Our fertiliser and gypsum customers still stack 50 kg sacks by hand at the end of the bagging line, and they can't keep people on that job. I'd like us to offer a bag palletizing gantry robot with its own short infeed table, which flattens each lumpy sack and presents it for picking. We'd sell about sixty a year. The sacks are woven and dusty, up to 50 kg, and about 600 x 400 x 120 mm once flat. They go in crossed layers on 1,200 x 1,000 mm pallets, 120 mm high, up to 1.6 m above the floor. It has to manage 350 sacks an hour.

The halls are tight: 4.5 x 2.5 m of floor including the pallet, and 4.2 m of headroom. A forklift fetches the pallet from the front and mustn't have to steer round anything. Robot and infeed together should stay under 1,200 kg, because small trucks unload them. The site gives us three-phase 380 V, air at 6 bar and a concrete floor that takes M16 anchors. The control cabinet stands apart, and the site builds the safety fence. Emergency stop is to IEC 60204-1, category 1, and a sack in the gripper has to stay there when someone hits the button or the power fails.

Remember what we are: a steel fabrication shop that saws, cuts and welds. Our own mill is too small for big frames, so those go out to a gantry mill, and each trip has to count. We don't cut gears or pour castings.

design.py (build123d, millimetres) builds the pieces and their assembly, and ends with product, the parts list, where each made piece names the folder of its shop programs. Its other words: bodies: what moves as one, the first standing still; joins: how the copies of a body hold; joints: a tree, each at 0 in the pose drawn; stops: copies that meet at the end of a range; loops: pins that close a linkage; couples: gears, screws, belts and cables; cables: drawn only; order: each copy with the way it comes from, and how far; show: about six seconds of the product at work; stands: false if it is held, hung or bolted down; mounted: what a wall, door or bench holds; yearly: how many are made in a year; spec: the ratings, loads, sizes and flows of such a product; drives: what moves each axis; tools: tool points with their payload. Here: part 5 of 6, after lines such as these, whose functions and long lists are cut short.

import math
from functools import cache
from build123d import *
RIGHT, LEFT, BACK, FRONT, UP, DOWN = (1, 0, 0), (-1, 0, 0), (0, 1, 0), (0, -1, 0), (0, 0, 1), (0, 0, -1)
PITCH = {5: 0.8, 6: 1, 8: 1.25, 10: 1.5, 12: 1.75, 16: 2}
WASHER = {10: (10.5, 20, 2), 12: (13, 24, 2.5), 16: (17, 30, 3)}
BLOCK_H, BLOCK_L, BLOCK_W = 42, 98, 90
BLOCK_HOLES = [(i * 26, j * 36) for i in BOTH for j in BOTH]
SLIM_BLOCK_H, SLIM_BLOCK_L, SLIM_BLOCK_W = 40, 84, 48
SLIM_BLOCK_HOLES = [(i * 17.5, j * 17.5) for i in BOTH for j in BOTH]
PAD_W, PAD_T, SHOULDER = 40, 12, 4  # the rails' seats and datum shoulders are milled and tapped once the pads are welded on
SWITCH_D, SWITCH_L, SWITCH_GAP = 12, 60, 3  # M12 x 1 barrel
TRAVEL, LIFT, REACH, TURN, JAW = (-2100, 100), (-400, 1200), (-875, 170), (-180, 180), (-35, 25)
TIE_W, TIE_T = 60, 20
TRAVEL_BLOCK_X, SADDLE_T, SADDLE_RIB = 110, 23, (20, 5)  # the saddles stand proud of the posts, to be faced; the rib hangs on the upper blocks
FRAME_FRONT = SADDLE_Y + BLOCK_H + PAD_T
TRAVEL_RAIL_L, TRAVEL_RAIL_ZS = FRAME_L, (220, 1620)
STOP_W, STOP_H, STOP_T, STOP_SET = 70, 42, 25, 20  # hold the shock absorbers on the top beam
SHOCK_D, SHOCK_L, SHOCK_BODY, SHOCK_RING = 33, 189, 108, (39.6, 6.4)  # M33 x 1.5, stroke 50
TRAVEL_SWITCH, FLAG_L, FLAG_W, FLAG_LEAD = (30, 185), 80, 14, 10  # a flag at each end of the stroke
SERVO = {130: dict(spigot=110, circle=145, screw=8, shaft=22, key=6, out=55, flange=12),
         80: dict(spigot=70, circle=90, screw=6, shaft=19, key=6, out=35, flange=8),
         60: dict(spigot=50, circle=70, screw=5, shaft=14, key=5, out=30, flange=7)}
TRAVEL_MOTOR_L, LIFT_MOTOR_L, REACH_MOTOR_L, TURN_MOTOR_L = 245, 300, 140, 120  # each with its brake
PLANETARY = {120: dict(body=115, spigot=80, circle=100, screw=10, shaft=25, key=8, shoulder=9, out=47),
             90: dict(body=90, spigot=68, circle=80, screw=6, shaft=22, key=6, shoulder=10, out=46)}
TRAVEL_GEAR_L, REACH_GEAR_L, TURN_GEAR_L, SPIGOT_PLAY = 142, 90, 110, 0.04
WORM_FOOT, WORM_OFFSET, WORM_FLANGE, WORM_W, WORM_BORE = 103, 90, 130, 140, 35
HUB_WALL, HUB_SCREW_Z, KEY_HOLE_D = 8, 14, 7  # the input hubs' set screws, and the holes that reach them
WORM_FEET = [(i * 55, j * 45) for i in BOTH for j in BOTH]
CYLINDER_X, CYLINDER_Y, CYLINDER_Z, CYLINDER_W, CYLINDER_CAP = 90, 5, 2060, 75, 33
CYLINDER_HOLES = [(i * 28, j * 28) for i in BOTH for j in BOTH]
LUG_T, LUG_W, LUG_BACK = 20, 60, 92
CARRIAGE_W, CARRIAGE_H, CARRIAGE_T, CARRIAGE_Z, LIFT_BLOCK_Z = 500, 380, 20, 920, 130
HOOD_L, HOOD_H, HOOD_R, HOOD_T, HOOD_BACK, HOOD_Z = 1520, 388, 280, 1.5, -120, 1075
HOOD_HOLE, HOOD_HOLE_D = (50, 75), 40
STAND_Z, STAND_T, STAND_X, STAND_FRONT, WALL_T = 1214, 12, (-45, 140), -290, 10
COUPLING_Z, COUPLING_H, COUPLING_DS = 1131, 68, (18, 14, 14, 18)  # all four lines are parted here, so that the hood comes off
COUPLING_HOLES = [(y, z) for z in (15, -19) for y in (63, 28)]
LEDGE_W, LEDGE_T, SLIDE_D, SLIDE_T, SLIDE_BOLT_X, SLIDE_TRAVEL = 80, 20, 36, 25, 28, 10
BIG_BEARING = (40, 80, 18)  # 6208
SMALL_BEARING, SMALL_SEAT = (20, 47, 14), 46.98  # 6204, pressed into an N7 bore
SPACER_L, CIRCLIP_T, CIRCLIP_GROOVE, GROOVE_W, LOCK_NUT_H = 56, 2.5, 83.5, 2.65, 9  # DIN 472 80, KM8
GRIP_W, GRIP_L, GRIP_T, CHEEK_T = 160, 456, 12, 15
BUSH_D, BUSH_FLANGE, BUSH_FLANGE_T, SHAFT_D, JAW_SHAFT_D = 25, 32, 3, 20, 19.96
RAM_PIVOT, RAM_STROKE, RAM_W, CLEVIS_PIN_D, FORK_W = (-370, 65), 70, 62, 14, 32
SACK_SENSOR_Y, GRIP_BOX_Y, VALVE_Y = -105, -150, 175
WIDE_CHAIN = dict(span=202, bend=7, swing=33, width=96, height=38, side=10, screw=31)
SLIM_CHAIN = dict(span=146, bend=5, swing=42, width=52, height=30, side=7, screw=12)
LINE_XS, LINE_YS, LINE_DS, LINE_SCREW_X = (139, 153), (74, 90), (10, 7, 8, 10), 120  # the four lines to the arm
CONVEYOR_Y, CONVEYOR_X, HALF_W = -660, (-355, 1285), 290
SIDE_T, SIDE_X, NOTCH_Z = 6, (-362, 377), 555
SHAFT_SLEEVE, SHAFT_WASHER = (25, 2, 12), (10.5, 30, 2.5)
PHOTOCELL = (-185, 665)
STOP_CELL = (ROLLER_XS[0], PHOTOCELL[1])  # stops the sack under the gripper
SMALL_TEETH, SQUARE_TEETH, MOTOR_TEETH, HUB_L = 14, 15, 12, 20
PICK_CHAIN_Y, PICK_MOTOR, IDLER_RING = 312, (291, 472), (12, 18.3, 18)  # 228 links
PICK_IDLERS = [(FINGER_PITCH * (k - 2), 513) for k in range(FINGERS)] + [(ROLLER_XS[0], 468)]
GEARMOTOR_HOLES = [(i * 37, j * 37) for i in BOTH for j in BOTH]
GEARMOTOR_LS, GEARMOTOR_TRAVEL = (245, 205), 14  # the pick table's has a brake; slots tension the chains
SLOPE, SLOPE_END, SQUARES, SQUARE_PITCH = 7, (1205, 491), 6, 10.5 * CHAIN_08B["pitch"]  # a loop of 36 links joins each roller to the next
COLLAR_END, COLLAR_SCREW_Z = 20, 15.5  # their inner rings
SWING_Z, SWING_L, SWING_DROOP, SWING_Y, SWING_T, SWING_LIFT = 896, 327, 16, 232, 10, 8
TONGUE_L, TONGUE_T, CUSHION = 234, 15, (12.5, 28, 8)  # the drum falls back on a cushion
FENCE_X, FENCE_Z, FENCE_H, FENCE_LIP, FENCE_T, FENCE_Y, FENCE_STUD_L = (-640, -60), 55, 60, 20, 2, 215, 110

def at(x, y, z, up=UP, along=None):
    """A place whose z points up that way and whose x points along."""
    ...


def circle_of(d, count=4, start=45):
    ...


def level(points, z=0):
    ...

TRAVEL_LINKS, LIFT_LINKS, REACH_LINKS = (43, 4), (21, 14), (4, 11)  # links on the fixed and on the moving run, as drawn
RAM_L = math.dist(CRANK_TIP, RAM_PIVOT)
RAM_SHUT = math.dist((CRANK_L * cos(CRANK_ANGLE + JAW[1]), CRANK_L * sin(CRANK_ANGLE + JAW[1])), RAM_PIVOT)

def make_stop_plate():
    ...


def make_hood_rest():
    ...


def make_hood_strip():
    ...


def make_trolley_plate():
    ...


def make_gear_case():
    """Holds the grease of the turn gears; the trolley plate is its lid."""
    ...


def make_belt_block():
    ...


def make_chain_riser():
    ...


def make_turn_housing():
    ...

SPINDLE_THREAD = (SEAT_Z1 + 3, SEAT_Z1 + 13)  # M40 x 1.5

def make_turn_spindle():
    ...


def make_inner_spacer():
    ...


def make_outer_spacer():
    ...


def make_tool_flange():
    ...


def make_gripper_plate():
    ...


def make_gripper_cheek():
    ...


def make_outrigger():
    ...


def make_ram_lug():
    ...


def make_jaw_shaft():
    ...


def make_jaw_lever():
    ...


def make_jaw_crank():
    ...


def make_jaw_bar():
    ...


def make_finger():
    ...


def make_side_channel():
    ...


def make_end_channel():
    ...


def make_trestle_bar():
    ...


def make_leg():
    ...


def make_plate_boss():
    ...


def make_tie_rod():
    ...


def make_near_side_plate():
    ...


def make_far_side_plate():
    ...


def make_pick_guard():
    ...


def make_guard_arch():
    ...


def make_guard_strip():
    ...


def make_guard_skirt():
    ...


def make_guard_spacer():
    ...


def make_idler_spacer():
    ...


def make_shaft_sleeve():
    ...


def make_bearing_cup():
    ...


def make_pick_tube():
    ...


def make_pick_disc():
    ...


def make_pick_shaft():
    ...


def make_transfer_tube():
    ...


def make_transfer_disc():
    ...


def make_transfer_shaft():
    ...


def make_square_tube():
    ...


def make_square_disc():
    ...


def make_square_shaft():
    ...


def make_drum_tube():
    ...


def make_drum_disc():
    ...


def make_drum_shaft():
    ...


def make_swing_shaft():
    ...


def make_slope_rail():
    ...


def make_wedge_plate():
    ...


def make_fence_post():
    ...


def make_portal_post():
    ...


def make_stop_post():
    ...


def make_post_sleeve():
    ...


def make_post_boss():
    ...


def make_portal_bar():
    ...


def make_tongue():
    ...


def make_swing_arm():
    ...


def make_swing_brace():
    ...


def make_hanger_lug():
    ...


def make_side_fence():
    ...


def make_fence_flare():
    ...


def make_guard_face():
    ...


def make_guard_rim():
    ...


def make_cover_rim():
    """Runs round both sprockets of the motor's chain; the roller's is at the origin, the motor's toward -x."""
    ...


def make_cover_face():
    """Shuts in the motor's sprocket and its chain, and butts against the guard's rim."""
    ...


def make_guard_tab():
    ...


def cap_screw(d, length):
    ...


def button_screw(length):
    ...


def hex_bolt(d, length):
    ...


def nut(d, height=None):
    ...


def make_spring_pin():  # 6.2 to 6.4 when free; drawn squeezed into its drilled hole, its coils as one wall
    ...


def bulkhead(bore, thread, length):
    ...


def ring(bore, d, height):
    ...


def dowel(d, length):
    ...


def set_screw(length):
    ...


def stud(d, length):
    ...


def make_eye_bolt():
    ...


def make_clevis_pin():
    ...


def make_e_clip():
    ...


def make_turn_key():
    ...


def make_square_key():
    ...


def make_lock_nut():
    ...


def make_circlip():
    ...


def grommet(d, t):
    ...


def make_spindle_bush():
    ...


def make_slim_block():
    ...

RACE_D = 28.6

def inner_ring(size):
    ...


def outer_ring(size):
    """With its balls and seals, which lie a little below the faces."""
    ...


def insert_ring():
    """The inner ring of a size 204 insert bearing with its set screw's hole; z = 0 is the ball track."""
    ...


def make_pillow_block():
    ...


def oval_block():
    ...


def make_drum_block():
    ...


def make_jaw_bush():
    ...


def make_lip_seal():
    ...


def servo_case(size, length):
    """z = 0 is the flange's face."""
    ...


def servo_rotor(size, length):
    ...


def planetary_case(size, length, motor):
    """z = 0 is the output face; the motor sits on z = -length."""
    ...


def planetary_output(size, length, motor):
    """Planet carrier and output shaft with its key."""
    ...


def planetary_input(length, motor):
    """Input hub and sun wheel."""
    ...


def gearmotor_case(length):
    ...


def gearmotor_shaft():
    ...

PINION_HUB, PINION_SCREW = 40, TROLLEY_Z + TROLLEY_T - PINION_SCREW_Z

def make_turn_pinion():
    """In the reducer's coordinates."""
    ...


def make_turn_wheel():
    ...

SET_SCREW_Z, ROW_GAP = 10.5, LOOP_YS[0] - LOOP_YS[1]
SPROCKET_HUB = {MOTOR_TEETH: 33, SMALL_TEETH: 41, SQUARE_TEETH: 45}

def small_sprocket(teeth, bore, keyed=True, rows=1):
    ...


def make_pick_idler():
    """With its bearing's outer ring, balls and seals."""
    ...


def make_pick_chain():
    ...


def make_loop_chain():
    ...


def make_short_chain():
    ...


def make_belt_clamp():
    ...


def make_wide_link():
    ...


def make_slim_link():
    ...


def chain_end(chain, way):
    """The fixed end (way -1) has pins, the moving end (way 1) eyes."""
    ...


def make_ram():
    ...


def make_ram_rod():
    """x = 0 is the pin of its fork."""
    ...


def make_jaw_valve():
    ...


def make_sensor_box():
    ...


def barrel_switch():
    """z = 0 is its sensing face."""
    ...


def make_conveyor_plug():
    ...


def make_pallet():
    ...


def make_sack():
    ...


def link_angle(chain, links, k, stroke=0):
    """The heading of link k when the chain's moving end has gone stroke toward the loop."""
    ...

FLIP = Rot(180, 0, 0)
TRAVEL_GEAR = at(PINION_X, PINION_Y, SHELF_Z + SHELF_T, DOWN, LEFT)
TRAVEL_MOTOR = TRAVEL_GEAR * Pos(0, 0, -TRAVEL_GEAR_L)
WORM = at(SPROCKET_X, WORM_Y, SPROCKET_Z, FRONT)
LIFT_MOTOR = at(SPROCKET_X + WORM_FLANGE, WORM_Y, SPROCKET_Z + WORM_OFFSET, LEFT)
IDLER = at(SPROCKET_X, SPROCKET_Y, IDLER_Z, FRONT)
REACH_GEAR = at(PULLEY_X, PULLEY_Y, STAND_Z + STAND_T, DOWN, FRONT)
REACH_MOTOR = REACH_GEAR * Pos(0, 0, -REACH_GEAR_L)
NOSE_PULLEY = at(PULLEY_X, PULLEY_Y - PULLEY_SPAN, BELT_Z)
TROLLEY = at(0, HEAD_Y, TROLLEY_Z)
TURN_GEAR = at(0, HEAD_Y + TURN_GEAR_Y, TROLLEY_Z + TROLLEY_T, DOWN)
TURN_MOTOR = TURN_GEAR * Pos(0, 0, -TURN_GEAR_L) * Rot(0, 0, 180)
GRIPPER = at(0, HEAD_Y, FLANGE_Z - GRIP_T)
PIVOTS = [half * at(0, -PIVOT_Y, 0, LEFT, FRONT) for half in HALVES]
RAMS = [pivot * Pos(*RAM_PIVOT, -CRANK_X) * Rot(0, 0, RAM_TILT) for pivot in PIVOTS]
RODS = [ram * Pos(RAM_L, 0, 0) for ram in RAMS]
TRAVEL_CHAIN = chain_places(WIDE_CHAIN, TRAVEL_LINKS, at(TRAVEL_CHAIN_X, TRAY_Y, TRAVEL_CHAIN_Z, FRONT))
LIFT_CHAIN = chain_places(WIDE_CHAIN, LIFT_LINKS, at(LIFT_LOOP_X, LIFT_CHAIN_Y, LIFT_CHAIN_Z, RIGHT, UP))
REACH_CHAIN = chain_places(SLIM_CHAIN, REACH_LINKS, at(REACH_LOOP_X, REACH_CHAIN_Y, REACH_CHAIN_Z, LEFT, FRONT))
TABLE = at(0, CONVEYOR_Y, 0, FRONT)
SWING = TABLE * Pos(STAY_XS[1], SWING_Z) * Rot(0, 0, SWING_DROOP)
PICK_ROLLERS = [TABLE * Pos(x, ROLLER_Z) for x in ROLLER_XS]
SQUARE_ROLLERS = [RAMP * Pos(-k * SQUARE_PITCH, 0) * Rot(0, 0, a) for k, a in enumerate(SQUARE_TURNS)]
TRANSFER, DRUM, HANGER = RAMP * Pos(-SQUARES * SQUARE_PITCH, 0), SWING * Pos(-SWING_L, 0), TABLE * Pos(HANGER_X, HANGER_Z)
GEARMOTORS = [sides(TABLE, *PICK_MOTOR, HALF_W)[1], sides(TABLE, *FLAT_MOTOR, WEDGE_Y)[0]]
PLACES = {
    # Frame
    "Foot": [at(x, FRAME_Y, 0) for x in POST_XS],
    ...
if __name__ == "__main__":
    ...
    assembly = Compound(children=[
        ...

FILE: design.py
        *[p * make_hood_rest() for p in PLACES["Hood rest"]],  # Hood rest
        *[p * make_hood_strip() for p in PLACES["Hood strip"]],  # Hood strip
        *[p * button_screw(10) for p in PLACES["Hood screw"]],  # Hood screw
        *[p * bulkhead(LINE_DS[3], COUPLING_DS[0], 45) for p in PLACES["Lead coupling"]],  # Lead coupling
        *[p * bulkhead(LINE_DS[1], COUPLING_DS[1], 30) for p in PLACES["Signal coupling"]],  # Signal coupling
        *[p * bulkhead(LINE_DS[2], COUPLING_DS[2], 18) for p in PLACES["Hose union"]],  # Hose union
        *[p * grommet(HOOD_HOLE_D, HOOD_T) for p in PLACES["Grommet"]],  # Grommet
        *[p * make_trolley_plate() for p in PLACES["Trolley plate"]],  # Trolley plate
        *[p * make_slim_block() for p in PLACES["Reach block"]],  # Reach block
        *[p * cap_screw(6, 22) for p in PLACES["Trolley screw"]],  # Trolley screw
        *[p * make_belt_block() for p in PLACES["Belt block"]],  # Belt block
        *[p * cap_screw(8, 80) for p in PLACES["Belt block screw"]],  # Belt block screw
        *[p * make_belt_clamp() for p in PLACES["Belt clamp"]],  # Belt clamp
        *[p * cap_screw(6, 25) for p in PLACES["Belt clamp screw"]],  # Belt clamp screw
        *[p * make_chain_riser() for p in PLACES["Chain riser"]],  # Chain riser
        *[p * button_screw(12) for p in PLACES["Riser screw"]],  # Riser screw
        *[p * planetary_case(90, TURN_GEAR_L, 60) for p in PLACES["Turn reducer"]],  # Turn reducer
        *[p * cap_screw(6, 20) for p in PLACES["Turn reducer screw"]],  # Turn reducer screw
        *[p * servo_case(60, TURN_MOTOR_L) for p in PLACES["Turn motor"]],  # Turn motor
        *[p * cap_screw(5, 20) for p in PLACES["Turn motor screw"]],  # Turn motor screw
        *[p * make_gear_case() for p in PLACES["Gear case"]],  # Gear case
        *[p * dowel(6, 24) for p in PLACES["Case dowel"]],  # Case dowel
        *[p * cap_screw(8, 50) for p in PLACES["Case screw"]],  # Case screw
        *[p * make_turn_housing() for p in PLACES["Turn housing"]],  # Turn housing
        *[p * cap_screw(8, 65) for p in PLACES["Housing screw"]],  # Housing screw
        *[p * outer_ring(BIG_BEARING) for p in PLACES["Spindle outer ring"]],  # Spindle outer ring
        *[p * make_outer_spacer() for p in PLACES["Outer spacer"]],  # Outer spacer
        *[p * make_circlip() for p in PLACES["Circlip"]],  # Circlip
        *[p * make_lip_seal() for p in PLACES["Lip seal"]],  # Lip seal
        *[p * planetary_input(TURN_GEAR_L, 60) for p in PLACES["Turn sun"]],  # Turn sun
        *[p * servo_rotor(60, TURN_MOTOR_L) for p in PLACES["Turn rotor"]],  # Turn rotor
        *[p * planetary_output(90, TURN_GEAR_L, 60) for p in PLACES["Turn output"]],  # Turn output
        *[p * make_turn_pinion() for p in PLACES["Turn pinion"]],  # Turn pinion
        *[p * make_turn_spindle() for p in PLACES["Turn spindle"]],  # Turn spindle
        *[p * make_tool_flange() for p in PLACES["Tool flange"]],  # Tool flange
        *[p * inner_ring(BIG_BEARING) for p in PLACES["Spindle inner ring"]],  # Spindle inner ring
        *[p * make_inner_spacer() for p in PLACES["Inner spacer"]],  # Inner spacer
        *[p * make_turn_key() for p in PLACES["Turn key"]],  # Turn key
        *[p * make_turn_wheel() for p in PLACES["Turn wheel"]],  # Turn wheel
        *[p * make_lock_nut() for p in PLACES["Lock nut"]],  # Lock nut
        *[p * make_spindle_bush() for p in PLACES["Spindle bush"]],  # Spindle bush
        *[p * make_gripper_plate() for p in PLACES["Gripper plate"]],  # Gripper plate
        *[p * make_gripper_cheek() for p in PLACES["Gripper cheek"]],  # Gripper cheek
        *[p * make_outrigger() for p in PLACES["Outrigger"]],  # Outrigger
        *[p * make_ram_lug() for p in PLACES["Ram lug"]],  # Ram lug
        *[p * cap_screw(10, 25) for p in PLACES["Flange screw"]],  # Flange screw
        *[p * dowel(8, 24) for p in PLACES["Flange dowel"]],  # Flange dowel
        *[p * make_jaw_bush() for p in PLACES["Jaw bush"]],  # Jaw bush
        *[p * make_jaw_valve() for p in PLACES["Jaw valve"]],  # Jaw valve
        *[p * cap_screw(5, 40) for p in PLACES["Valve screw"]],  # Valve screw
        *[p * make_jaw_shaft() for p in PLACES["Jaw shaft"]],  # Jaw shaft
        *[p * make_jaw_lever() for p in PLACES["Jaw lever"]],  # Jaw lever
        *[p * make_jaw_crank() for p in PLACES["Jaw crank"]],  # Jaw crank
        *[p * make_spring_pin() for p in PLACES["Lever pin"]],  # Lever pin
        *[p * make_spring_pin() for p in PLACES["Crank pin"]],  # Crank pin
        *[p * make_jaw_bar() for p in PLACES["Jaw bar"]],  # Jaw bar
        *[p * make_finger() for p in PLACES["Finger"]],  # Finger
        *[p * button_screw(30) for p in PLACES["Finger screw"]],  # Finger screw
        *[p * cap_screw(6, 35) for p in PLACES["Lever screw"]],  # Lever screw
        *[p * make_ram() for p in PLACES["Ram"]],  # Ram
        *[p * make_ram_rod() for p in PLACES["Ram rod"]],  # Ram rod
        *[p * make_clevis_pin() for p in PLACES["Clevis pin"]],  # Clevis pin
        *[p * make_e_clip() for p in PLACES["Pin clip"]],  # Pin clip
        *[p * set_screw(6) for p in PLACES["Hub screw"]],  # Hub screw
        *[p * barrel_switch() for p in PLACES["Home switch"]],  # Home switch
        *[p * barrel_switch() for p in PLACES["Sack sensor"]],  # Sack sensor
        *[p * barrel_switch() for p in PLACES["Photocell"]],  # Photocell
        *[p * nut(12, 6) for p in PLACES["Switch nut"]],  # Switch nut
        *[p * make_sensor_box() for p in PLACES["Sensor box"]],  # Sensor box
        *[p * cap_screw(5, 16) for p in PLACES["Box screw"]],  # Box screw
        *[p * make_wide_link() for p in PLACES["Travel link"]],  # Travel link
        *[p * chain_end(WIDE_CHAIN, -1) for p in PLACES["Travel fixed end"]],  # Travel fixed end
        *[p * chain_end(WIDE_CHAIN, 1) for p in PLACES["Travel moving end"]],  # Travel moving end
        *[p * make_wide_link() for p in PLACES["Lift link"]],  # Lift link
        *[p * chain_end(WIDE_CHAIN, -1) for p in PLACES["Lift fixed end"]],  # Lift fixed end
        *[p * chain_end(WIDE_CHAIN, 1) for p in PLACES["Lift moving end"]],  # Lift moving end
        *[p * make_slim_link() for p in PLACES["Reach link"]],  # Reach link
        *[p * chain_end(SLIM_CHAIN, -1) for p in PLACES["Reach fixed end"]],  # Reach fixed end
        *[p * chain_end(SLIM_CHAIN, 1) for p in PLACES["Reach moving end"]],  # Reach moving end
        *[p * button_screw(16) for p in PLACES["Tray end screw"]],  # Tray end screw
        *[p * nut(6) for p in PLACES["Tray end nut"]],  # Tray end nut
        *[p * button_screw(12) for p in PLACES["Chain end screw"]],  # Chain end screw
        *[p * make_side_channel() for p in PLACES["Side channel"]],  # Side channel
        *[p * make_end_channel() for p in PLACES["End channel"]],  # End channel
        *[p * make_trestle_bar() for p in PLACES["Trestle bar"]],  # Trestle bar
        *[p * make_leg() for p in PLACES["Leg"]],  # Leg
        *[p * make_plate_boss() for p in PLACES["Plate boss"]],  # Plate boss
        *[p * make_wedge_plate() for p in PLACES["Wedge plate"]],  # Wedge plate
        *[p * make_slope_rail() for p in PLACES["Slope rail"]],  # Slope rail
        *[p * make_fence_post() for p in PLACES["Fence post"]],  # Fence post
        *[p * make_portal_post() for p in PLACES["Portal post"]],  # Portal post
        *[p * make_stop_post() for p in PLACES["Stop post"]],  # Stop post
        *[p * make_stop_plate() for p in PLACES["Post plate"]],  # Post plate
        *[p * make_post_sleeve() for p in PLACES["Post sleeve"]],  # Post sleeve
        *[p * make_post_boss() for p in PLACES["Post boss"]],  # Post boss
        *[p * make_portal_bar() for p in PLACES["Portal bar"]],  # Portal bar
        *[p * make_tongue() for p in PLACES["Tongue"]],  # Tongue
        *[p * make_near_side_plate() for p in PLACES["Near side plate"]],  # Near side plate
        *[p * make_far_side_plate() for p in PLACES["Far side plate"]],  # Far side plate
        *[p * make_bearing_cup() for p in PLACES["Bearing cup"]],  # Bearing cup
        *[p * make_tie_rod() for p in PLACES["Tie rod"]],  # Tie rod
        *[p * hex_bolt(10, 25) for p in PLACES["Side bolt"]],  # Side bolt
        *[p * outer_ring(SMALL_BEARING) for p in PLACES["Cup bearing"]],  # Cup bearing
        *[p * inner_ring(SMALL_BEARING) for p in PLACES["Cup ring"]],  # Cup ring
        *[p * make_pick_tube() for p in PLACES["Pick tube"]],  # Pick tube
        *[p * make_pick_disc() for p in PLACES["Pick disc"]],  # Pick disc
        *[p * make_pick_shaft() for p in PLACES["Pick shaft"]],  # Pick shaft
        *[p * make_shaft_sleeve() for p in PLACES["Shaft sleeve"]],  # Shaft sleeve
        *[p * ring(*SHAFT_WASHER) for p in PLACES["Shaft washer"]],  # Shaft washer
        *[p * cap_screw(10, 20) for p in PLACES["Shaft screw"]],  # Shaft screw
        *[p * make_idler_spacer() for p in PLACES["Idler spacer"]],  # Idler spacer
        *[p * make_pick_idler() for p in PLACES["Pick idler"]],  # Pick idler
        *[p * ring(*IDLER_RING) for p in PLACES["Pick idler ring"]],  # Pick idler ring
        *[p * hex_bolt(12, 45) for p in PLACES["Idler bolt"]],  # Idler bolt
        *[p * nut(12) for p in PLACES["Idler nut"]],  # Idler nut
        *[p * make_pick_guard() for p in PLACES["Pick guard"]],  # Pick guard
        *[p * make_guard_arch() for p in PLACES["Guard arch"]],  # Guard arch
        *[p * make_guard_strip() for p in PLACES["Guard strip"]],  # Guard strip
        *[p * make_guard_skirt() for p in PLACES["Guard skirt"]],  # Guard skirt
        *[p * make_guard_spacer() for p in PLACES["Guard spacer"]],  # Guard spacer
        *[p * cap_screw(6, 45) for p in PLACES["Guide screw"]],  # Guide screw
        *[p * make_pick_chain() for p in PLACES["Pick chain"]],  # Pick chain
        *[p * gearmotor_case(GEARMOTOR_LS[0]) for p in PLACES["Gearmotor"]],  # Gearmotor
        *[p * gearmotor_shaft() for p in PLACES["Gearmotor shaft"]],  # Gearmotor shaft
        *[p * gearmotor_case(GEARMOTOR_LS[1]) for p in PLACES["Flattener gearmotor"]],  # Flattener gearmotor
        *[p * gearmotor_shaft() for p in PLACES["Flattener gearmotor shaft"]],  # Flattener gearmotor shaft
        *[p * button_screw(16) for p in PLACES["Gearmotor screw"]],  # Gearmotor screw
        *[p * small_sprocket(SMALL_TEETH, 15) for p in PLACES["Motor sprocket"]],  # Motor sprocket
        *[p * small_sprocket(MOTOR_TEETH, 15) for p in PLACES["Flattener sprocket"]],  # Flattener sprocket
        *[p * small_sprocket(SMALL_TEETH, SHAFT_D, keyed=False) for p in PLACES["Roller sprocket"]],  # Roller sprocket
        *[p * small_sprocket(SQUARE_TEETH, SHAFT_D, rows=2) for p in PLACES["Double sprocket"]],  # Double sprocket
        *[p * small_sprocket(SQUARE_TEETH, SHAFT_D) for p in PLACES["Drive sprocket"]],  # Drive sprocket
        *[p * make_square_key() for p in PLACES["Square key"]],  # Square key
        *[p * set_screw(10) for p in PLACES["Set screw"]],  # Set screw
        *[p * make_conveyor_plug() for p in PLACES["Conveyor plug"]],  # Conveyor plug
        *[p * button_screw(10) for p in PLACES["Plug screw"]],  # Plug screw
        *[p * make_pillow_block() for p in PLACES["Pillow block"]],  # Pillow block
        *[p * insert_ring() for p in PLACES["Pillow ring"]],  # Pillow ring
        *[p * ring(*WASHER[10]) for p in PLACES["Pillow washer"]],  # Pillow washer
        *[p * hex_bolt(10, 30) for p in PLACES["Pillow bolt"]],  # Pillow bolt
        *[p * make_square_tube() for p in PLACES["Square tube"]],  # Square tube
        *[p * make_square_disc() for p in PLACES["Square disc"]],  # Square disc
        *[p * make_square_shaft() for p in PLACES["Square shaft"]],  # Square shaft
        *[p * make_transfer_tube() for p in PLACES["Transfer tube"]],  # Transfer tube
        *[p * make_transfer_disc() for p in PLACES["Transfer disc"]],  # Transfer disc
        *[p * make_transfer_shaft() for p in PLACES["Transfer shaft"]],  # Transfer shaft
        *[p * make_loop_chain() for p in PLACES["Loop chain"]],  # Loop chain
        *[p * make_short_chain() for p in PLACES["Short chain"]],  # Short chain
        *[p * make_guard_rim() for p in PLACES["Guard rim"]],  # Guard rim
        *[p * make_guard_face() for p in PLACES["Guard face"]],  # Guard face
        *[p * make_cover_rim() for p in PLACES["Cover rim"]],  # Cover rim
        *[p * make_cover_face() for p in PLACES["Cover face"]],  # Cover face
        *[p * make_guard_tab() for p in PLACES["Guard tab"]],  # Guard tab
        *[p * button_screw(12) for p in PLACES["Guard screw"]],  # Guard screw
        *[p * make_side_fence() for p in PLACES["Side fence"]],  # Side fence
        *[p * make_fence_flare() for p in PLACES["Fence flare"]],  # Fence flare
        *[p * stud(10, FENCE_STUD_L) for p in PLACES["Fence stud"]],  # Fence stud
        *[p * nut(10) for p in PLACES["Fence nut"]],  # Fence nut
        *[p * oval_block() for p in PLACES["Oval block"]],  # Oval block
        *[p * insert_ring() for p in PLACES["Oval ring"]],  # Oval ring
        *[p * make_drum_block() for p in PLACES["Drum block"]],  # Drum block
        *[p * insert_ring() for p in PLACES["Drum ring"]],  # Drum ring
        *[p * set_screw(6) for p in PLACES["Collar screw"]],  # Collar screw
        *[p * hex_bolt(10, 45) for p in PLACES["Portal bolt"]],  # Portal bolt
        *[p * nut(10) for p in PLACES["Portal nut"]],  # Portal nut
        *[p * make_swing_shaft() for p in PLACES["Swing shaft"]],  # Swing shaft
        *[p * make_swing_arm() for p in PLACES["Swing arm"]],  # Swing arm
        *[p * make_swing_brace() for p in PLACES["Swing brace"]],  # Swing brace
        *[p * make_hanger_lug() for p in PLACES["Hanger lug"]],  # Hanger lug
        *[p * hex_bolt(10, 20) for p in PLACES["Drum bolt"]],  # Drum bolt
        *[p * make_drum_tube() for p in PLACES["Drum tube"]],  # Drum tube
        *[p * make_drum_disc() for p in PLACES["Drum disc"]],  # Drum disc
        *[p * make_drum_shaft() for p in PLACES["Drum shaft"]],  # Drum shaft
        *[p * make_eye_bolt() for p in PLACES["Eye bolt"]],  # Eye bolt
        *[p * hex_bolt(12, 40) for p in PLACES["Eye screw"]],  # Eye screw
        *[p * nut(12) for p in PLACES["Eye nut"]],  # Eye nut
        *[p * ring(*CUSHION) for p in PLACES["Hanger cushion"]],  # Hanger cushion
        *[p * ring(*WASHER[12]) for p in PLACES["Hanger washer"]],  # Hanger washer
        *[p * nut(12) for p in PLACES["Hanger nut"]],  # Hanger nut
        *[p * make_pallet() for p in PLACES["Pallet"]],  # Pallet
        *[p * make_sack() for p in PLACES["Sack"]],  # Sack
    ])


# ---------------------------------------------------------------- materials and bought units

SILVER, GREEN, WHITE, DARK, SLATE, GREY = "#a8acb0 paint", "#a9d8b2 paint", "#e8e4e4 paint", "#26262a paint", "#34343c paint", "#85827e paint"
S235, S355, C45, DC01, ALUMINIUM = "mild steel S235", "structural steel S355", "steel C45", "steel DC01", "aluminium 6061-T6"
TRAVEL_GUIDE = "linear guide HGW30, rail 2700 with two flanged blocks, double wipers"
LIFT_GUIDE = "linear guide HGW30, rail 2060 with two flanged blocks, double wipers"
REACH_GUIDE = "linear guide HGH25, rail 1320 with two blocks, double wipers"
TRAVEL_SERVO = "AC servo motor 130 mm, 380 V 1.5 kW, 4.8 N m, 3000 rpm, 12 N m spring brake, absolute encoder"
LIFT_SERVO = "AC servo motor 130 mm, 380 V 3 kW, 9.5 N m, 3000 rpm, 16 N m spring brake, absolute encoder"
REACH_SERVO = "AC servo motor 80 mm, 380 V 0.75 kW, 2.4 N m, 3000 rpm, 3.2 N m spring brake, absolute encoder"
TURN_SERVO = "AC servo motor 60 mm, 380 V 0.4 kW, 1.27 N m, 3000 rpm, 1.5 N m spring brake, absolute encoder"
TRAVEL_REDUCER, REACH_REDUCER = "planetary reducer size 120, 10:1", "planetary reducer size 90, 10:1, output bearings for 3100 N radial"
LIFT_REDUCER, TURN_REDUCER = "worm reducer, 90 mm centres, 20:1, hollow shaft 35, tapped feet", "planetary reducer size 90, 50:1, output bearings for 3100 N radial"
BALANCER = "air cylinder, bore 63, stroke 1650, 10 bar"
RAM = "air cylinder, bore 50, stroke 70, 10 bar, with rear clevis, rod fork and two reed switches"
EMERGENCY_STOP = "emergency stop station IP65 with gland: 22 mm button, two break contacts, 24 V"
SPINDLE_BEARING = "ball bearing 6208-2RS"
PILLOW, OVAL, DRUM_BEARING = "pillow block bearing UCP204", "flange bearing UCFL204", "flange bearing UCF204"
PICK_IDLER = "idler sprocket 08B-1, 14 teeth, on a sealed ball bearing, bore 12"
GEARMOTOR, FLATTENER_GEARMOTOR = "geared brake motor 90 mm, 380 V 140 W, 100 rpm, 10 N m", "geared motor 90 mm, 380 V 180 W, 60 rpm, 20 N m"
TRAVEL_CARRIER, LIFT_CARRIER, REACH_CARRIER = "cable chain 30 x 76, R100, 54 links", "cable chain 30 x 76, R100, 42 links", "cable chain 22 x 38, R75, 20 links"


def threads(mouths, way, d, depth, pitch=None, male=False):
    return [{"male": male, "d": d, "pitch": pitch or PITCH[d], "from": list(p), "to": list(Vector(p) + Vector(way) * depth)} for p in mouths]


def reducer_threads(size, length, motor):
    gear, servo = PLANETARY[size], SERVO[motor]
    return threads(level(circle_of(gear["circle"])), DOWN, gear["screw"], 20) + threads(level(circle_of(servo["circle"]), -length), UP, servo["screw"], 18)


def shaft_thread(size):
    return threads([(0, 0, PLANETARY[size]["out"])], DOWN, 8, 20)


def hub_thread(motor, length=0):
    return threads([(SERVO[motor]["shaft"] / 2, 0, HUB_SCREW_Z - length)], RIGHT, 6, HUB_WALL)


def sprocket_thread(teeth, bore, way=BACK):
    return threads([Vector(way) * bore / 2 + (0, 0, SET_SCREW_Z)], way, 6, (SPROCKET_HUB[teeth] - bore) / 2)


def switch_hole(x, y, depth):
    return threads([(x, y, 0)], UP, SWITCH_D, depth, 1)


def made(finish, material=S235, tapped=None):
    return {"material": material, "finish": finish, **({"threads": tapped} if tapped else {})}


def unit(name, finish, grams, material=C45, tapped=None):
    return {"bought": name, "finish": finish, "material": material, "grams": grams, **({"threads": tapped} if tapped else {})}


def black(name):
    return {"bought": name, "finish": "blackened steel"}


BLOCK_THREADS = threads(level(BLOCK_HOLES, BLOCK_H), DOWN, 10, 16)
COLLAR_THREAD = threads([(0, SHAFT_D / 2, COLLAR_SCREW_Z)], BACK, 6, (RACE_D - SHAFT_D) / 2)
GEARMOTOR_THREADS = threads(level(GEARMOTOR_HOLES), DOWN, 6, 16)
SWITCH_THREAD = threads([(0, 0, -1)], DOWN, SWITCH_D, SWITCH_L - 5, 1, True)
WORM_THREADS = (threads([(x, -WORM_FOOT, z) for x, z in WORM_FEET], BACK, 12, 24)
                + threads([(WORM_FLANGE, WORM_OFFSET + y, z) for y, z in circle_of(SERVO[130]["circle"])], LEFT, 8, 18))
PIN = unit("coiled spring pin ISO 8748 6 x 40, heavy duty", "blackened steel", 7, "spring steel")
BUFFER_THREAD = threads([(0, 0, 0)], DOWN, 10, 10, male=True)

PIECES = {
    # Frame
    "Foot": made(GREEN),
    "Frame post": made(GREEN),
    "Middle stub": made(GREEN),
    "Low beam": made(GREEN),
    "Middle post": made(GREEN),
    "Top beam": made(GREEN),
    "Travel pad": made(GREEN),
    "Middle pad": made(GREEN),
    "Rack pad": made(GREEN),
    "End stop": made(GREEN, tapped=threads([(0, 0, 0)], UP, SHOCK_D, STOP_T, 1.5)),
    "Home flag": made(GREEN),
    "Tray arm": made(GREEN),
    "Connector panel": made(GREEN),
    "Stop plate": made(GREEN),
    "Travel rail": unit(TRAVEL_GUIDE, "steel", 12000),
    "Travel rail screw": black("ISO4762 M8x25"),
    "Rack": unit("gear rack module 3, 29 x 29, cut to length", "steel", 14000),
    "Rack screw": black("ISO4762 M8x30"),
    "Travel buffer": unit("safety shock absorber M33 x 1.5, stroke 50, 620 J", "blackened steel", 540,
                          tapped=threads([(0, 0, 1.5 - SHOCK_L)], UP, SHOCK_D, SHOCK_BODY - 3, 1.5, True)),
    "Lock ring": unit("locking ring M33 x 1.5", "blackened steel", 18, tapped=threads([(0, 0, 0)], UP, SHOCK_D, SHOCK_RING[1], 1.5)),
    "Cable tray": made("zinc steel", "galvanised steel DX51D"),
    "Tray screw": black("ISO7380 M6x8"),
    "Connector box": unit("terminal box IP65 with two modular heavy-duty sockets (power 500 V 40 A; signals) and nine glands", "light grey paint", 3200),
    "Stop station": unit(EMERGENCY_STOP, "yellow plastic", 120, "PC"),
    "Stop button": unit(EMERGENCY_STOP, "red plastic", 60, "PA6"),
    "Station screw": black("ISO7380 M6x10"),
    "Earth lug": unit("serrated ring terminal M6 for 6 mm2", "brass", 3, "brass C260"),
    "Earth screw": {"bought": "ISO7380 M6x8"},
    "Air unit": unit("air service unit G1/4, 10 bar: lockable venting shut-off, filter regulator, 24 V dump valve with soft start, pressure switch", "aluminium", 1100, ALUMINIUM),
    "Panel screw": black("ISO7380 M6x10"),
    # Mast
    "Mast post": made(GREEN),
    "Lift pad": made(GREEN),
    "Mast tie": made(GREEN),
    "Tie pad": made(GREEN),
    "Switch tie": made(GREEN, tapped=switch_hole(CYLINDER_X, 0, TIE_T)),
    "Cylinder tie": made(GREEN),
    "Idler tie": made(GREEN),
    "Lower saddle": made(GREEN, tapped=switch_hole(TRAVEL_SWITCH[0], TRAVEL_SWITCH[1] - TRAVEL_RAIL_ZS[0], SADDLE_T)),
    "Upper saddle": made(GREEN),
    "Jack lug": made(GREEN),
    "Buffer ledge": made(GREEN),
    "Head plate": made(GREEN),
    "Head gusset": made(GREEN),
    "Travel block": unit(TRAVEL_GUIDE, "steel", 1090, tapped=BLOCK_THREADS),
    "Saddle screw": black("ISO4762 M10x35"),
    "Travel shelf": made(GREEN),
    "Striker": made(GREEN),
    "Cable duct": made(GREEN),
    "Duct foot": made(GREEN),
    "Receiver pad": made(GREEN),
    "Air receiver": unit("air receiver 20 L, 11 bar, with safety valve, drain and wall strap", "grey paint", 9000, S235),
    "Receiver bolt": black("ISO4017 M8x16"),
    "Cable clamp": unit("snap-in clamp for four leads, 7 to 10 mm", "black plastic", 18, "PA6"),
    "Cable clamp screw": black("ISO7380 M6x16"),
    "Shelf screw": black("ISO4762 M10x45"),
    "Mesh shim": made("stainless steel", "stainless steel 304"),
    "Travel reducer": unit(TRAVEL_REDUCER, "aluminium", 4600, ALUMINIUM, reducer_threads(120, TRAVEL_GEAR_L, 130)),
    "Travel reducer screw": black("ISO4762 M10x25"),
    "Travel motor": unit(TRAVEL_SERVO, "black paint", 7400, ALUMINIUM),
    "Travel motor screw": black("ISO4762 M8x25"),
    "Balance regulator": unit("pressure regulator G1/4, set to 4.2 bar, with a through port and a check valve on its outlet", "aluminium", 450, ALUMINIUM),
    "Regulator screw": black("ISO7380 M6x12"),
    "Lift rail": unit(LIFT_GUIDE, "steel", 9200),
    "Lift rail screw": black("ISO4762 M8x25"),
    "Lift reducer": unit(LIFT_REDUCER, "#14286e paint", 7500, ALUMINIUM, WORM_THREADS),
    "Lift reducer bolt": black("ISO4017 M12x35"),
    "Lift motor": unit(LIFT_SERVO, "black paint", 11500, ALUMINIUM),
    "Lift motor screw": black("ISO4762 M8x25"),
    "Lift axle": made("blackened steel", C45),
    "Axle washer": {"bought": "ISO7089 M16"},
    "Axle nut": {"bought": "ISO4032 M16"},
    "Jack screw": black("ISO4017 M10x50"),
    "Jack nut": {"bought": "ISO4032 M10"},
    "Lift chain": unit("roller chain ISO 606 10B-1, 287 links", "blackened steel", 4400),
    "Bracket shelf": made("black paint"),
    "Bracket back": made("black paint"),
    "Bracket cheek": made("black paint"),
    "Bracket screw": black("ISO4762 M10x25"),
    "Balance cylinder": unit(BALANCER, "#e2e2e4 paint", 6000, ALUMINIUM, threads(level(CYLINDER_HOLES), UP, 8, 16)),
    "Cylinder screw": black("ISO4762 M8x20"),
    "Lift buffer": unit("polyurethane buffer 50 x 40 with an M10 stud", "black rubber", 95, "TPU", BUFFER_THREAD),
    "Chain backing": made("zinc steel", "galvanised steel DX51D"),
    "Backing screw": black("ISO4762 M5x10"),
    # Travel and lift drive trains
    "Travel output": unit(TRAVEL_REDUCER, "steel", 1600, tapped=shaft_thread(120)),
    "Pinion": unit("spur pinion module 3, 25 teeth, hardened, bore 25 with keyway", "blackened steel", 1000),
    "Pinion washer": made("blackened steel", C45),
    "Pinion bolt": black("ISO4017 M8x20"),
    "Travel sun": unit(TRAVEL_REDUCER, "steel", 350, tapped=hub_thread(130, TRAVEL_GEAR_L)),
    "Travel rotor": unit(TRAVEL_SERVO, "steel", 2200),
    "Worm wheel": unit(LIFT_REDUCER, "bronze", 4400, "phosphor bronze"),
    "Lift shaft": made("steel", C45),
    "Wheel key": unit("parallel key DIN 6885 A 10 x 8 x 70", "steel", 42),
    "Sprocket key": unit("parallel key DIN 6885 B 10 x 8 x 32", "steel", 20),
    "Lift sprocket": unit("sprocket 10B-1, 21 teeth, hardened, bore 35 with keyway", "blackened steel", 1000),
    "Lift washer": made("zinc steel", C45),
    "Lift shaft screw": black("ISO4762 M12x30"),
    "Worm": unit(LIFT_REDUCER, "steel", 1100, tapped=hub_thread(130)),
    "Lift rotor": unit(LIFT_SERVO, "steel", 4000),
    "Idler sprocket": unit("idler sprocket 10B-1, 21 teeth, bore 47", "blackened steel", 560),
    "Idler inner ring": {"bought": "BEARING 6204"},
    "Idler outer ring": {"bought": "BEARING 6204"},
    "End washer": unit("large washer ISO 7093 M8", "zinc steel", 6),
    "End bolt": black("ISO4017 M8x16"),
    # Carriage, arm and hood
    "Carriage plate": made(GREEN),
    "Rod lug": made(GREEN, S355),
    "Chain lug": made(GREEN),
    "Chain comb": made(GREEN, S355),
    "Arm beam": made(GREEN),
    "Nose plate": made(GREEN),
    "Arm gusset": made(GREEN),
    "Reach pad": made(GREEN),
    "Hood bar": made(GREEN),
    "Stand wall": made(GREEN),
    "Cross plate": made(GREEN),
    "Switch bracket": made(GREEN, tapped=switch_hole(0, 0, WALL_T)),
    "Coupling plate": made(GREEN, tapped=[thread for d, centre in zip(COUPLING_DS, COUPLING_HOLES) for thread in threads(level([centre]), UP, d, WALL_T, 1)]),
    "Reach shelf": made(GREEN),
    "Idler ledge": made(GREEN),
    "Draw lug": made(GREEN),
    "Idler slide": made("blackened steel"),
    "Slide washer": {"bought": "ISO7089 M10"},
    "Slide bolt": black("ISO4017 M10x45"),
    "Draw screw": black("ISO4762 M6x30"),
    "Tray stay": made(GREEN),
    "Arm tray": made("zinc steel", "galvanised steel DX51D"),
    "Arm tray screw": black("ISO7380 M6x10"),
    "Lift block": unit(LIFT_GUIDE, "steel", 1090, tapped=BLOCK_THREADS),
    "Carriage screw": black("ISO4762 M10x30"),
    "Carrier spacer": made("blackened steel"),
    "Chain carrier": made("black paint"),
    "Carrier screw": black("ISO4762 M10x70"),
    "Clamp spacer": made("blackened steel"),
    "Chain clamp": made("black paint"),
    "Chain clamp screw": black("ISO4762 M8x50"),
    "Cylinder rod": unit(BALANCER, "chrome", 4400, tapped=threads([(0, 0, -12)], UP, 16, LUG_T + 22, 1.5, True)),
    "Rod nut": {"bought": "ISO4035 M16x1.5"},
    "Reach rail": unit(REACH_GUIDE, "steel", 4240),
    "Reach rail screw": black("ISO4762 M6x20"),
    "Reach buffer": unit("polyurethane buffer 50 x 30 with an M10 stud", "black rubber", 75, "TPU", BUFFER_THREAD),
    "Reach reducer": unit(REACH_REDUCER, "aluminium", 2000, ALUMINIUM, reducer_threads(90, REACH_GEAR_L, 80)),
    "Reach reducer screw": black("ISO4762 M6x20"),
    "Reach motor": unit(REACH_SERVO, "black paint", 2700, ALUMINIUM),
    "Reach motor screw": black("ISO4762 M6x20"),
    "Reach output": unit(REACH_REDUCER, "steel", 900, tapped=shaft_thread(90)),
    "Drive pulley": unit("timing pulley 32-8M-30, bore 22 with keyway", "aluminium", 480, ALUMINIUM),
    "Reach sun": unit(REACH_REDUCER, "steel", 200, tapped=hub_thread(80, REACH_GEAR_L)),
    "Reach rotor": unit(REACH_SERVO, "steel", 750),
    "Reach axle": made("blackened steel", C45, threads([(0, 0, -4)], DOWN, 16, SLIDE_T - 6, male=True)),
    "Idler pulley": unit("idler pulley 32-8M-30, bored for two bearings", "aluminium", 340, ALUMINIUM),
    "Reach belt": unit("endless timing belt 8M-30, polyurethane with steel cords, 3056 long", "black rubber", 620, "TPU"),
    "Hood right": made(WHITE, DC01),
    "Hood left": made(WHITE, DC01),
    "Hood top": made(WHITE, DC01),
    "Hood back": made(WHITE, DC01),
    "Hood rest": made(WHITE),
    "Hood strip": made("#dcd2c6 paint"),
    "Hood screw": black("ISO7380 M6x10"),
    "Lead coupling": unit("keyed panel socket M18 x 1 with its plug, 630 V 10 A", "steel", 70, "brass C360", threads([(0, 0, 0)], DOWN, COUPLING_DS[0], WALL_T + 6, 1, True)),
    "Signal coupling": unit("EtherCAT P feed-through M14 x 1 with its plug, 24 V 3 A", "steel", 40, "brass C360", threads([(0, 0, 0)], DOWN, COUPLING_DS[1], WALL_T + 6, 1, True)),

    "Hose union": unit("push-in bulkhead union M14 x 1 for 8 mm hose", "steel", 30, "brass C360", threads([(0, 0, 0)], DOWN, COUPLING_DS[2], WALL_T + 6, 1, True)),
    "Grommet": unit("open grommet for a 40 mm hole", "black rubber", 5, "rubber EPDM"),
    # Trolley and turn unit
    "Trolley plate": made(GREEN),
    "Reach block": unit(REACH_GUIDE, "steel", 510, tapped=threads(level(SLIM_BLOCK_HOLES, SLIM_BLOCK_H), DOWN, 6, 8)),
    "Trolley screw": black("ISO4762 M6x22"),
    "Belt block": made("blackened steel"),
    "Belt block screw": black("ISO4762 M8x80"),
    "Belt clamp": unit("clamp plate for an 8M-30 belt", "aluminium", 95, ALUMINIUM),
    "Belt clamp screw": black("ISO4762 M6x25"),
    "Chain riser": made("black paint"),
    "Riser screw": black("ISO7380 M6x12"),
    "Turn reducer": unit(TURN_REDUCER, "aluminium", 2300, ALUMINIUM, reducer_threads(90, TURN_GEAR_L, 60)),
    "Turn reducer screw": black("ISO4762 M6x20"),
    "Turn motor": unit(TURN_SERVO, "black paint", 1350, ALUMINIUM),
    "Turn motor screw": black("ISO4762 M5x20"),
    "Gear case": made("aluminium", ALUMINIUM),
    "Case dowel": {"bought": "ISO2338 6x24"},
    "Case screw": black("ISO4762 M8x50"),
    "Turn housing": made("blackened steel", S355),
    "Housing screw": black("ISO4762 M8x65"),
    "Spindle outer ring": unit(SPINDLE_BEARING, "steel", 260),
    "Outer spacer": made("steel"),
    "Circlip": unit("circlip DIN 472 80 x 2.5", "blackened steel", 22, "spring steel") | {"flexible": True},
    "Lip seal": unit("radial shaft seal 50 x 72 x 8", "black rubber", 25, "rubber NBR"),
    "Turn sun": unit(TURN_REDUCER, "steel", 130, tapped=hub_thread(60, TURN_GEAR_L)),
    "Turn rotor": unit(TURN_SERVO, "steel", 350),
    "Turn output": unit(TURN_REDUCER, "steel", 1100),
    "Turn pinion": unit("spur pinion module 2, 30 teeth, hardened, bore 22 with keyway", "blackened steel", 500,
                        tapped=threads([(-PLANETARY[90]["shaft"] / 2, 0, PINION_SCREW)], LEFT, 6, (PINION_HUB - PLANETARY[90]["shaft"]) / 2)),
    "Turn spindle": made("steel", S355, threads([(0, 0, SPINDLE_THREAD[0])], UP, 40, 8, 1.5, True)),
    "Tool flange": made("steel", S355),
    "Spindle inner ring": unit(SPINDLE_BEARING, "steel", 110),
    "Inner spacer": made("steel"),
    "Turn key": unit("parallel key DIN 6885 A 12 x 8 x 28", "steel", 19),
    "Turn wheel": unit("spur wheel module 2, 48 teeth, hardened, bore 40 with keyway", "blackened steel", 1150),
    "Lock nut": unit("self-locking shaft nut KM8, M40 x 1.5", "steel", 85, tapped=threads([(0, 0, 0)], UP, 40, LOCK_NUT_H, 1.5)),
    "Spindle bush": unit("push-in cable bush for a 24 mm bore", "black rubber", 4, "rubber EPDM"),
    # Gripper
    "Gripper plate": made(DARK, tapped=switch_hole(0, SACK_SENSOR_Y, GRIP_T)),
    "Gripper cheek": made(DARK),
    "Outrigger": made(DARK),
    "Ram lug": made(DARK),
    "Flange screw": black("ISO4762 M10x25"),
    "Flange dowel": {"bought": "ISO2338 8x24"},
    "Jaw bush": unit("flanged sintered bronze bush 20 x 25 x 18", "bronze", 26, "phosphor bronze"),
    "Jaw valve": unit("solenoid valve 5/3, closed centre, G1/4, 24 V 3 W, with twin outlets and exhaust throttles", "dark grey paint", 330, ALUMINIUM),
    "Valve screw": black("ISO4762 M5x40"),
    "Jaw shaft": made("steel", C45),
    "Jaw lever": made("black paint"),
    "Jaw crank": made("black paint"),
    "Lever pin": PIN,
    "Crank pin": PIN,
    "Jaw bar": made("aluminium", ALUMINIUM),
    "Finger": made("#f0400e paint", S355),
    "Finger screw": {"bought": "ISO7380 M6x30"},
    "Lever screw": black("ISO4762 M6x35"),
    "Ram": unit(RAM, "aluminium", 980, ALUMINIUM),
    "Ram rod": unit(RAM, "chrome", 900),
    "Clevis pin": unit("headed clevis pin 14 x 37 with groove", "zinc steel", 50),
    "Pin clip": {"bought": "DIN6799 12"},
    "Hub screw": black("ISO4026 M6x6"),
    # Sensors
    "Home switch": unit("inductive switch M12 x 1, range 4 mm, 24 V PNP", "steel", 30, "brass C360", SWITCH_THREAD),
    "Sack sensor": unit("diffuse light sensor M12 x 1, 24 V PNP", "steel", 30, "brass C360", SWITCH_THREAD),
    "Photocell": unit("diffuse photocell M12 x 1, 24 V PNP", "orange plastic", 25, "PBT-GF30", SWITCH_THREAD),
    "Switch nut": {"bought": "ISO4035 M12x1"},
    "Sensor box": unit("EtherCAT P box IP67, 24 V: bus and power in and out, four M8 ports of two channels each, inputs or 0.5 A outputs", "black plastic", 165, "PA6-GF30"),
    "Box screw": black("ISO4762 M5x16"),
    # Cable chains
    "Travel link": unit(TRAVEL_CARRIER, "black plastic", 52, "PA6-GF30"),
    "Travel fixed end": unit(TRAVEL_CARRIER, "black plastic", 70, "PA6-GF30"),
    "Travel moving end": unit(TRAVEL_CARRIER, "black plastic", 70, "PA6-GF30"),
    "Lift link": unit(LIFT_CARRIER, "black plastic", 52, "PA6-GF30"),
    "Lift fixed end": unit(LIFT_CARRIER, "black plastic", 70, "PA6-GF30"),
    "Lift moving end": unit(LIFT_CARRIER, "black plastic", 70, "PA6-GF30"),
    "Reach link": unit(REACH_CARRIER, "black plastic", 28, "PA6-GF30"),
    "Reach fixed end": unit(REACH_CARRIER, "black plastic", 36, "PA6-GF30"),
    "Reach moving end": unit(REACH_CARRIER, "black plastic", 36, "PA6-GF30"),
    "Tray end screw": black("ISO7380 M6x16"),
    "Tray end nut": {"bought": "ISO4032 M6"},
    "Chain end screw": black("ISO7380 M6x12"),
    # Conveyor frame
    "Side channel": made(SLATE),
    "End channel": made(SLATE),
    "Trestle bar": made(SLATE),
    "Leg": made(SLATE),
    "Plate boss": made(SLATE),
    "Wedge plate": made(SLATE),
    "Slope rail": made(SLATE),
    "Fence post": made(GREY),
    "Portal post": made(GREY),
    "Stop post": made(GREY),
    "Post plate": made(GREY) | {"folder": "stop_plate"},
    "Post sleeve": made(GREY),
    "Post boss": made(GREY),
    "Portal bar": made(GREY),
    "Tongue": made(GREY, S355),
    # Pick table
    "Near side plate": made(SLATE, tapped=switch_hole(*PHOTOCELL, SIDE_T)),
    "Far side plate": made(SLATE, tapped=switch_hole(*STOP_CELL, SIDE_T)),
    "Bearing cup": made(SLATE),
    "Tie rod": made(SLATE),
    "Side bolt": {"bought": "ISO4017 M10x25"},
    "Cup bearing": {"bought": "BEARING 6204"},
    "Cup ring": {"bought": "BEARING 6204"},
    "Pick tube": made("black paint"),
    "Pick disc": made("black paint"),
    "Pick shaft": made("black paint"),
    "Shaft sleeve": made("blackened steel"),
    "Shaft washer": unit("large washer ISO 7093 M10", "zinc steel", 12),
    "Shaft screw": black("ISO4762 M10x20"),
    "Idler spacer": made("blackened steel"),
    "Pick idler": unit(PICK_IDLER, "steel", 150),
    "Pick idler ring": unit(PICK_IDLER, "steel", 21),
    "Idler bolt": {"bought": "ISO4017 M12x45"},
    "Idler nut": {"bought": "ISO4032 M12"},
    "Pick guard": made(SLATE),
    "Guard arch": made(SLATE),
    "Guard strip": made(SLATE),
    "Guard skirt": made(SLATE),
    "Guard spacer": made(SLATE),
    "Guide screw": black("ISO4762 M6x45"),
    "Pick chain": unit("roller chain ISO 606 08B-1, 228 links", "blackened steel", 2000),
    "Gearmotor": unit(GEARMOTOR, "grey paint", 5200, ALUMINIUM, GEARMOTOR_THREADS),
    "Gearmotor shaft": unit(GEARMOTOR, "steel", 120),
    "Flattener gearmotor": unit(FLATTENER_GEARMOTOR, "grey paint", 4800, ALUMINIUM, GEARMOTOR_THREADS),
    "Flattener gearmotor shaft": unit(FLATTENER_GEARMOTOR, "steel", 120),
    "Gearmotor screw": black("ISO7380 M6x16"),
    "Motor sprocket": unit("sprocket 08B-1, 14 teeth, bore 15 with keyway", "steel", 230, tapped=sprocket_thread(SMALL_TEETH, 15)),
    "Flattener sprocket": unit("sprocket 08B-1, 12 teeth, bore 15 with keyway", "steel", 150, tapped=sprocket_thread(MOTOR_TEETH, 15)),
    "Roller sprocket": unit("sprocket 08B-1, 14 teeth, bore 20", "steel", 210, tapped=sprocket_thread(SMALL_TEETH, SHAFT_D) + sprocket_thread(SMALL_TEETH, SHAFT_D, LEFT)),
    "Double sprocket": unit("sprocket for two 08B-1 chains, 15 teeth, bore 20 with keyway", "steel", 430, tapped=sprocket_thread(SQUARE_TEETH, SHAFT_D)),
    "Drive sprocket": unit("sprocket 08B-1, 15 teeth, bore 20 with keyway", "steel", 270, tapped=sprocket_thread(SQUARE_TEETH, SHAFT_D)),
    "Square key": unit("parallel key DIN 6885 A 6 x 6 x 20", "steel", 5),
    "Set screw": black("ISO4026 M6x10"),
    "Conveyor plug": unit("heavy-duty socket, 24 poles, 500 V 16 A, in a surface housing", "grey paint", 350, ALUMINIUM),
    "Plug screw": black("ISO7380 M6x10"),
    # Flattener
    "Pillow block": unit(PILLOW, "dark grey paint", 600, "cast iron"),
    "Pillow ring": unit(PILLOW, "steel", 65, tapped=COLLAR_THREAD),
    "Pillow washer": {"bought": "ISO7089 M10"},
    "Pillow bolt": {"bought": "ISO4017 M10x30"},
    "Square tube": made(SILVER),
    "Square disc": made(SILVER),
    "Square shaft": made(SILVER),
    "Transfer tube": made(SILVER),
    "Transfer disc": made(SILVER),
    "Transfer shaft": made(SILVER),
    "Loop chain": unit("roller chain ISO 606 08B-1, 36 links", "blackened steel", 315),
    "Short chain": unit("roller chain ISO 606 08B-1, 32 links", "blackened steel", 280),
    "Guard rim": made(SLATE, DC01),
    "Guard face": made(SLATE, DC01),
    "Cover rim": made(SLATE, DC01),
    "Cover face": made(SLATE, DC01),
    "Guard tab": made(SLATE),
    "Guard screw": black("ISO7380 M6x12"),
    "Side fence": made("stainless steel", "stainless steel 304"),
    "Fence flare": made("stainless steel", "stainless steel 304"),
    "Fence stud": {"bought": "ROD M10x110", "material": "stainless steel 304", "finish": "stainless steel"},
    "Fence nut": {"bought": "ISO4032 M10"},
    "Oval block": unit(OVAL, "dark grey paint", 420, "cast iron"),
    "Oval ring": unit(OVAL, "steel", 65, tapped=COLLAR_THREAD),
    "Drum block": unit(DRUM_BEARING, "dark grey paint", 540, "cast iron"),
    "Drum ring": unit(DRUM_BEARING, "steel", 65, tapped=COLLAR_THREAD),
    "Collar screw": black("ISO4026 M6x6"),
    "Portal bolt": black("ISO4017 M10x45"),
    "Portal nut": {"bought": "ISO4032 M10"},
    "Swing shaft": made(GREY),
    "Swing arm": made(SLATE),
    "Swing brace": made(GREY),
    "Hanger lug": made(SLATE),
    "Drum bolt": {"bought": "ISO4017 M10x20"},
    "Drum tube": made("#b4b4bc paint"),
    "Drum disc": made(SLATE),
    "Drum shaft": made(SLATE),
    "Eye bolt": unit("eye bolt DIN 444 M12 x 160", "blackened steel", 160, tapped=threads([(0, 40, 0)], BACK, 12, 120, male=True)),
    "Eye screw": {"bought": "ISO4017 M12x40"},
    "Eye nut": {"bought": "ISO4032 M12"},
    "Hanger cushion": unit("polyurethane damping washer 12.5 x 28 x 8, 90 Shore A", "black rubber", 5, "TPU"),
    "Hanger washer": {"bought": "ISO7089 M12"},
    "Hanger nut": {"bought": "ISO4032 M12"},
    "Pallet": unit("wooden pallet 1200 x 1000", "walnut", 22000, "pine") | {"prop": True},
    "Sack": unit("filled woven sack, 25 kg", "#e6e4e2 plastic", 25000, "PP") | {"prop": True},
}
for name, piece in PIECES.items():
    if "bought" not in piece:
        piece.setdefault("folder", name.lower().replace(" ", "_"))


# ---------------------------------------------------------------- what moves

def every(*names):
    """The copies meant by each name: all of a piece, or one if it has its number."""
    return [copy for name in names for copy in ([f"{name}-{k + 1}" for k in range(len(PLACES[name]))] if name in PLACES else [name])]


def some(name, *numbers):
    return [f"{name}-{k}" for k in numbers]


def span(first, last):
    """All copies of the pieces from first to last in the list of pieces."""
    names = list(PLACES)
    return every(*names[names.index(first):names.index(last) + 1])


def half(names, k):
    """The copies that belong to jaw or rail k of the two."""
    return [copy for name in names for count in [len(PLACES[name]) // 2] for copy in every(name)[(k - 1) * count:k * count]]


def place_of(copy):
    name, number = copy.rsplit("-", 1)
    return PLACES[name][int(number) - 1]


def point(place, x=0, y=0, z=0):
    return [round(v, 3) for v in (place * Pos(x, y, z)).position]


def heading(place, way=UP):
    return [round(v, 6) for v in (place * Pos(*way)).position - place.position]


def hinge(name, on, place, **more):
    return {"name": name, "type": "hinge", "on": on, "moves": name, "at": point(place), "axis": heading(place), **more}


def slide(name, on, moves, place, way, stroke):
    return {"name": name, "type": "slide", "on": on, "moves": moves, "at": point(place), "axis": heading(place, way), "range": list(stroke)}


def roller(kind, k, bearing=None):
    """The copies that turn with roller k; bearing: the number of its pair of inner rings."""
    rings, n = {"Pick": "Cup ring", "Drum": "Drum ring"}.get(kind, "Pillow ring"), 2 * (bearing or k)
    screws = {"Pick": (), "Drum": (17, 18)}.get(kind, (n - 1, n))
    return [f"{kind} tube-{k}", f"{kind} shaft-{k}", *some(f"{kind} disc", 2 * k - 1, 2 * k), *some(rings, n - 1, n), *some("Collar screw", *screws)]


def end_bolts(*numbers):
    return some("Tray end screw", *numbers) + some("Tray end nut", *numbers)


SIX, TWO = range(1, 7), (1, 2)
CABLE_CHAINS = {"travel": (WIDE_CHAIN, TRAVEL_LINKS, TRAVEL_CHAIN, "frame", "mast", 1),  # size, links, places, from, to, sense of the stroke
                "lift": (WIDE_CHAIN, LIFT_LINKS, LIFT_CHAIN, "mast", "arm", 1),
                "reach": (SLIM_CHAIN, REACH_LINKS, REACH_CHAIN, "arm", "trolley", -1)}


def link_body(axis, k):
    return f"{axis} link {k + 1}" if k >= 0 else CABLE_CHAINS[axis][3]


def link_bend(axis, k, stroke=0):
    chain, links, _, _, _, sense = CABLE_CHAINS[axis]
    return link_angle(chain, links, k, sense * stroke) - link_angle(chain, links, k - 1, sense * stroke)


LINKS = [(axis, k) for axis, (_, _, places, *_) in CABLE_CHAINS.items() for k in range(len(places) - 1)]

BODIES = {
    "frame": ["Low beam-1"],
    "mast": span("Mast post", "Backing screw") + some("Home switch", 1, 2) + some("Switch nut", 1, 2) + some("Box screw", 1, 2) + some("Chain end screw", 1, 2) + end_bolts(3, 4)
    + every("Idler inner ring-1", "End washer-1", "End bolt-1", "Sensor box-1", "Travel moving end", "Lift fixed end"),
    "pinion": span("Travel output", "Pinion bolt"),
    "travel rotor": every("Travel sun", "Travel rotor", "Hub screw-1"),
    "lift shaft": span("Worm wheel", "Lift shaft screw"),
    "lift rotor": every("Worm", "Lift rotor", "Hub screw-2"),
    "lift idler": every("Idler sprocket", "Idler outer ring-1"),
    "arm": span("Carriage plate", "Reach motor screw") + span("Reach belt", "Grommet") + some("Idler inner ring", 2, 3) + some("Box screw", 3, 4) + some("Chain end screw", 3, 4) + end_bolts(5, 6)
    + every("Reach axle", "End washer-2", "End bolt-2", "Home switch-3", "Switch nut-3", "Sensor box-2", "Lift moving end", "Reach fixed end"),
    "reach pulley": every("Reach output", "Drive pulley", "End washer-3", "End bolt-3"),
    "reach rotor": every("Reach sun", "Reach rotor", "Hub screw-3"),
    "reach idler": every("Idler pulley") + some("Idler outer ring", 2, 3),
    "trolley": span("Trolley plate", "Lip seal") + every("Reach moving end") + end_bolts(7, 8),
    "turn rotor": every("Turn sun", "Turn rotor", "Hub screw-4"),
    "turn pinion": every("Turn output", "Turn pinion", "Hub screw-5"),
    "gripper": span("Turn spindle", "Valve screw") + every("Sack sensor", "Switch nut-4", "Sensor box-3") + some("Box screw", 5, 6),
    **{f"jaw {k}": half(("Jaw shaft", "Jaw lever", "Jaw crank", "Lever pin", "Crank pin", "Jaw bar", "Finger", "Finger screw", "Lever screw"), k) for k in TWO},
    **{f"ram {k}": [f"{name}-{k}" for name in ("Ram", "Clevis pin", "Pin clip")] for k in TWO},
    **{f"ram rod {k}": [f"Ram rod-{k}", f"Clevis pin-{k + 2}", f"Pin clip-{k + 2}"] for k in TWO},
    "pick drive": every("Gearmotor shaft", "Motor sprocket", "Set screw-14"),
    "flattener drive": every("Flattener gearmotor shaft", "Flattener sprocket", "Set screw-15"),
    **{f"pick roller {k}": roller("Pick", k) + some("Set screw", k, k + 15) + [f"{name}-{k}" for name in ("Roller sprocket", "Shaft sleeve", "Shaft washer", "Shaft screw")] for k in SIX},
    **{f"pick idler {k}": [f"Pick idler-{k}"] for k in SIX},
    **{f"square roller {k}": roller("Square", k) + [f"Double sprocket-{k}", f"Square key-{k}", f"Set screw-{k + 6}"]
       + every("Drive sprocket", "Square key-7", "Set screw-13") * (k == SQUARES) for k in SIX},
    "transfer roller": roller("Transfer", 1, SQUARES + 1),
    "swing frame": span("Swing shaft", "Drum bolt") + span("Eye bolt", "Hanger nut") + every("Oval ring", "Drum block") + some("Collar screw", 15, 16),
    "drum": roller("Drum", 1),
    **{link_body(axis, k): [f"{axis.capitalize()} link-{k + 1}"] for axis, k in LINKS},
}

CLEAR_OF_TABLE = {"lift": 400}
RAM_RANGE = (RAM_SHUT - RAM_L, RAM_SHUT + RAM_STROKE - RAM_L)
JOINTS = [
    slide("travel", "frame", "mast", at(0, FRAME_FRONT - PAD_T, TRAVEL_RAIL_ZS[1]), RIGHT, TRAVEL) | {"after": CLEAR_OF_TABLE},
    slide("lift", "mast", "arm", at(0, 0, CARRIAGE_Z), UP, LIFT) | {"after": {"travel": -611}},
    slide("reach", "arm", "trolley", TROLLEY, BACK, REACH) | {"after": CLEAR_OF_TABLE},
    hinge("turn", "trolley", GRIPPER, moves="gripper", range=list(TURN), after=CLEAR_OF_TABLE),
    *[hinge(f"jaw {k}", "gripper", PIVOTS[k - 1], range=list(JAW)) for k in TWO],
    *[hinge(f"ram {k}", "gripper", RAMS[k - 1]) for k in TWO],
    *[slide(f"ram rod {k}", f"ram {k}", f"ram rod {k}", RODS[k - 1], RIGHT, RAM_RANGE) for k in TWO],
    hinge("pinion", "mast", TRAVEL_GEAR), hinge("travel rotor", "mast", TRAVEL_MOTOR),
    hinge("lift shaft", "mast", WORM), hinge("lift rotor", "mast", LIFT_MOTOR), hinge("lift idler", "mast", IDLER),
    hinge("reach pulley", "arm", REACH_GEAR), hinge("reach rotor", "arm", REACH_MOTOR), hinge("reach idler", "arm", NOSE_PULLEY),
    hinge("turn pinion", "trolley", TURN_GEAR), hinge("turn rotor", "trolley", TURN_MOTOR),
    hinge("pick drive", "frame", TABLE * Pos(*PICK_MOTOR, -HALF_W)), hinge("flattener drive", "frame", GEARMOTORS[1]),
    *[hinge(f"pick roller {k}", "frame", PICK_ROLLERS[k - 1]) for k in SIX],
    *[hinge(f"pick idler {k}", "frame", TABLE * Pos(*PICK_IDLERS[k - 1], -PICK_CHAIN_Y)) for k in SIX],
    *[hinge(f"square roller {k}", "frame", SQUARE_ROLLERS[k - 1]) for k in SIX],
    hinge("transfer roller", "frame", TRANSFER),
    hinge("swing frame", "frame", SWING * FLIP, range=[0, SWING_LIFT], holds_by="load"),
    hinge("drum", "swing frame", DRUM),
    *[hinge(link_body(axis, k), link_body(axis, k - 1), places[k], range=[-back - bend, chain["swing"] - back - bend], limp=True)
      for axis, k in LINKS for chain, _, places, *_ in [CABLE_CHAINS[axis]] for bend, back in [(link_bend(axis, k), 3 if k else 0.5)]],
]
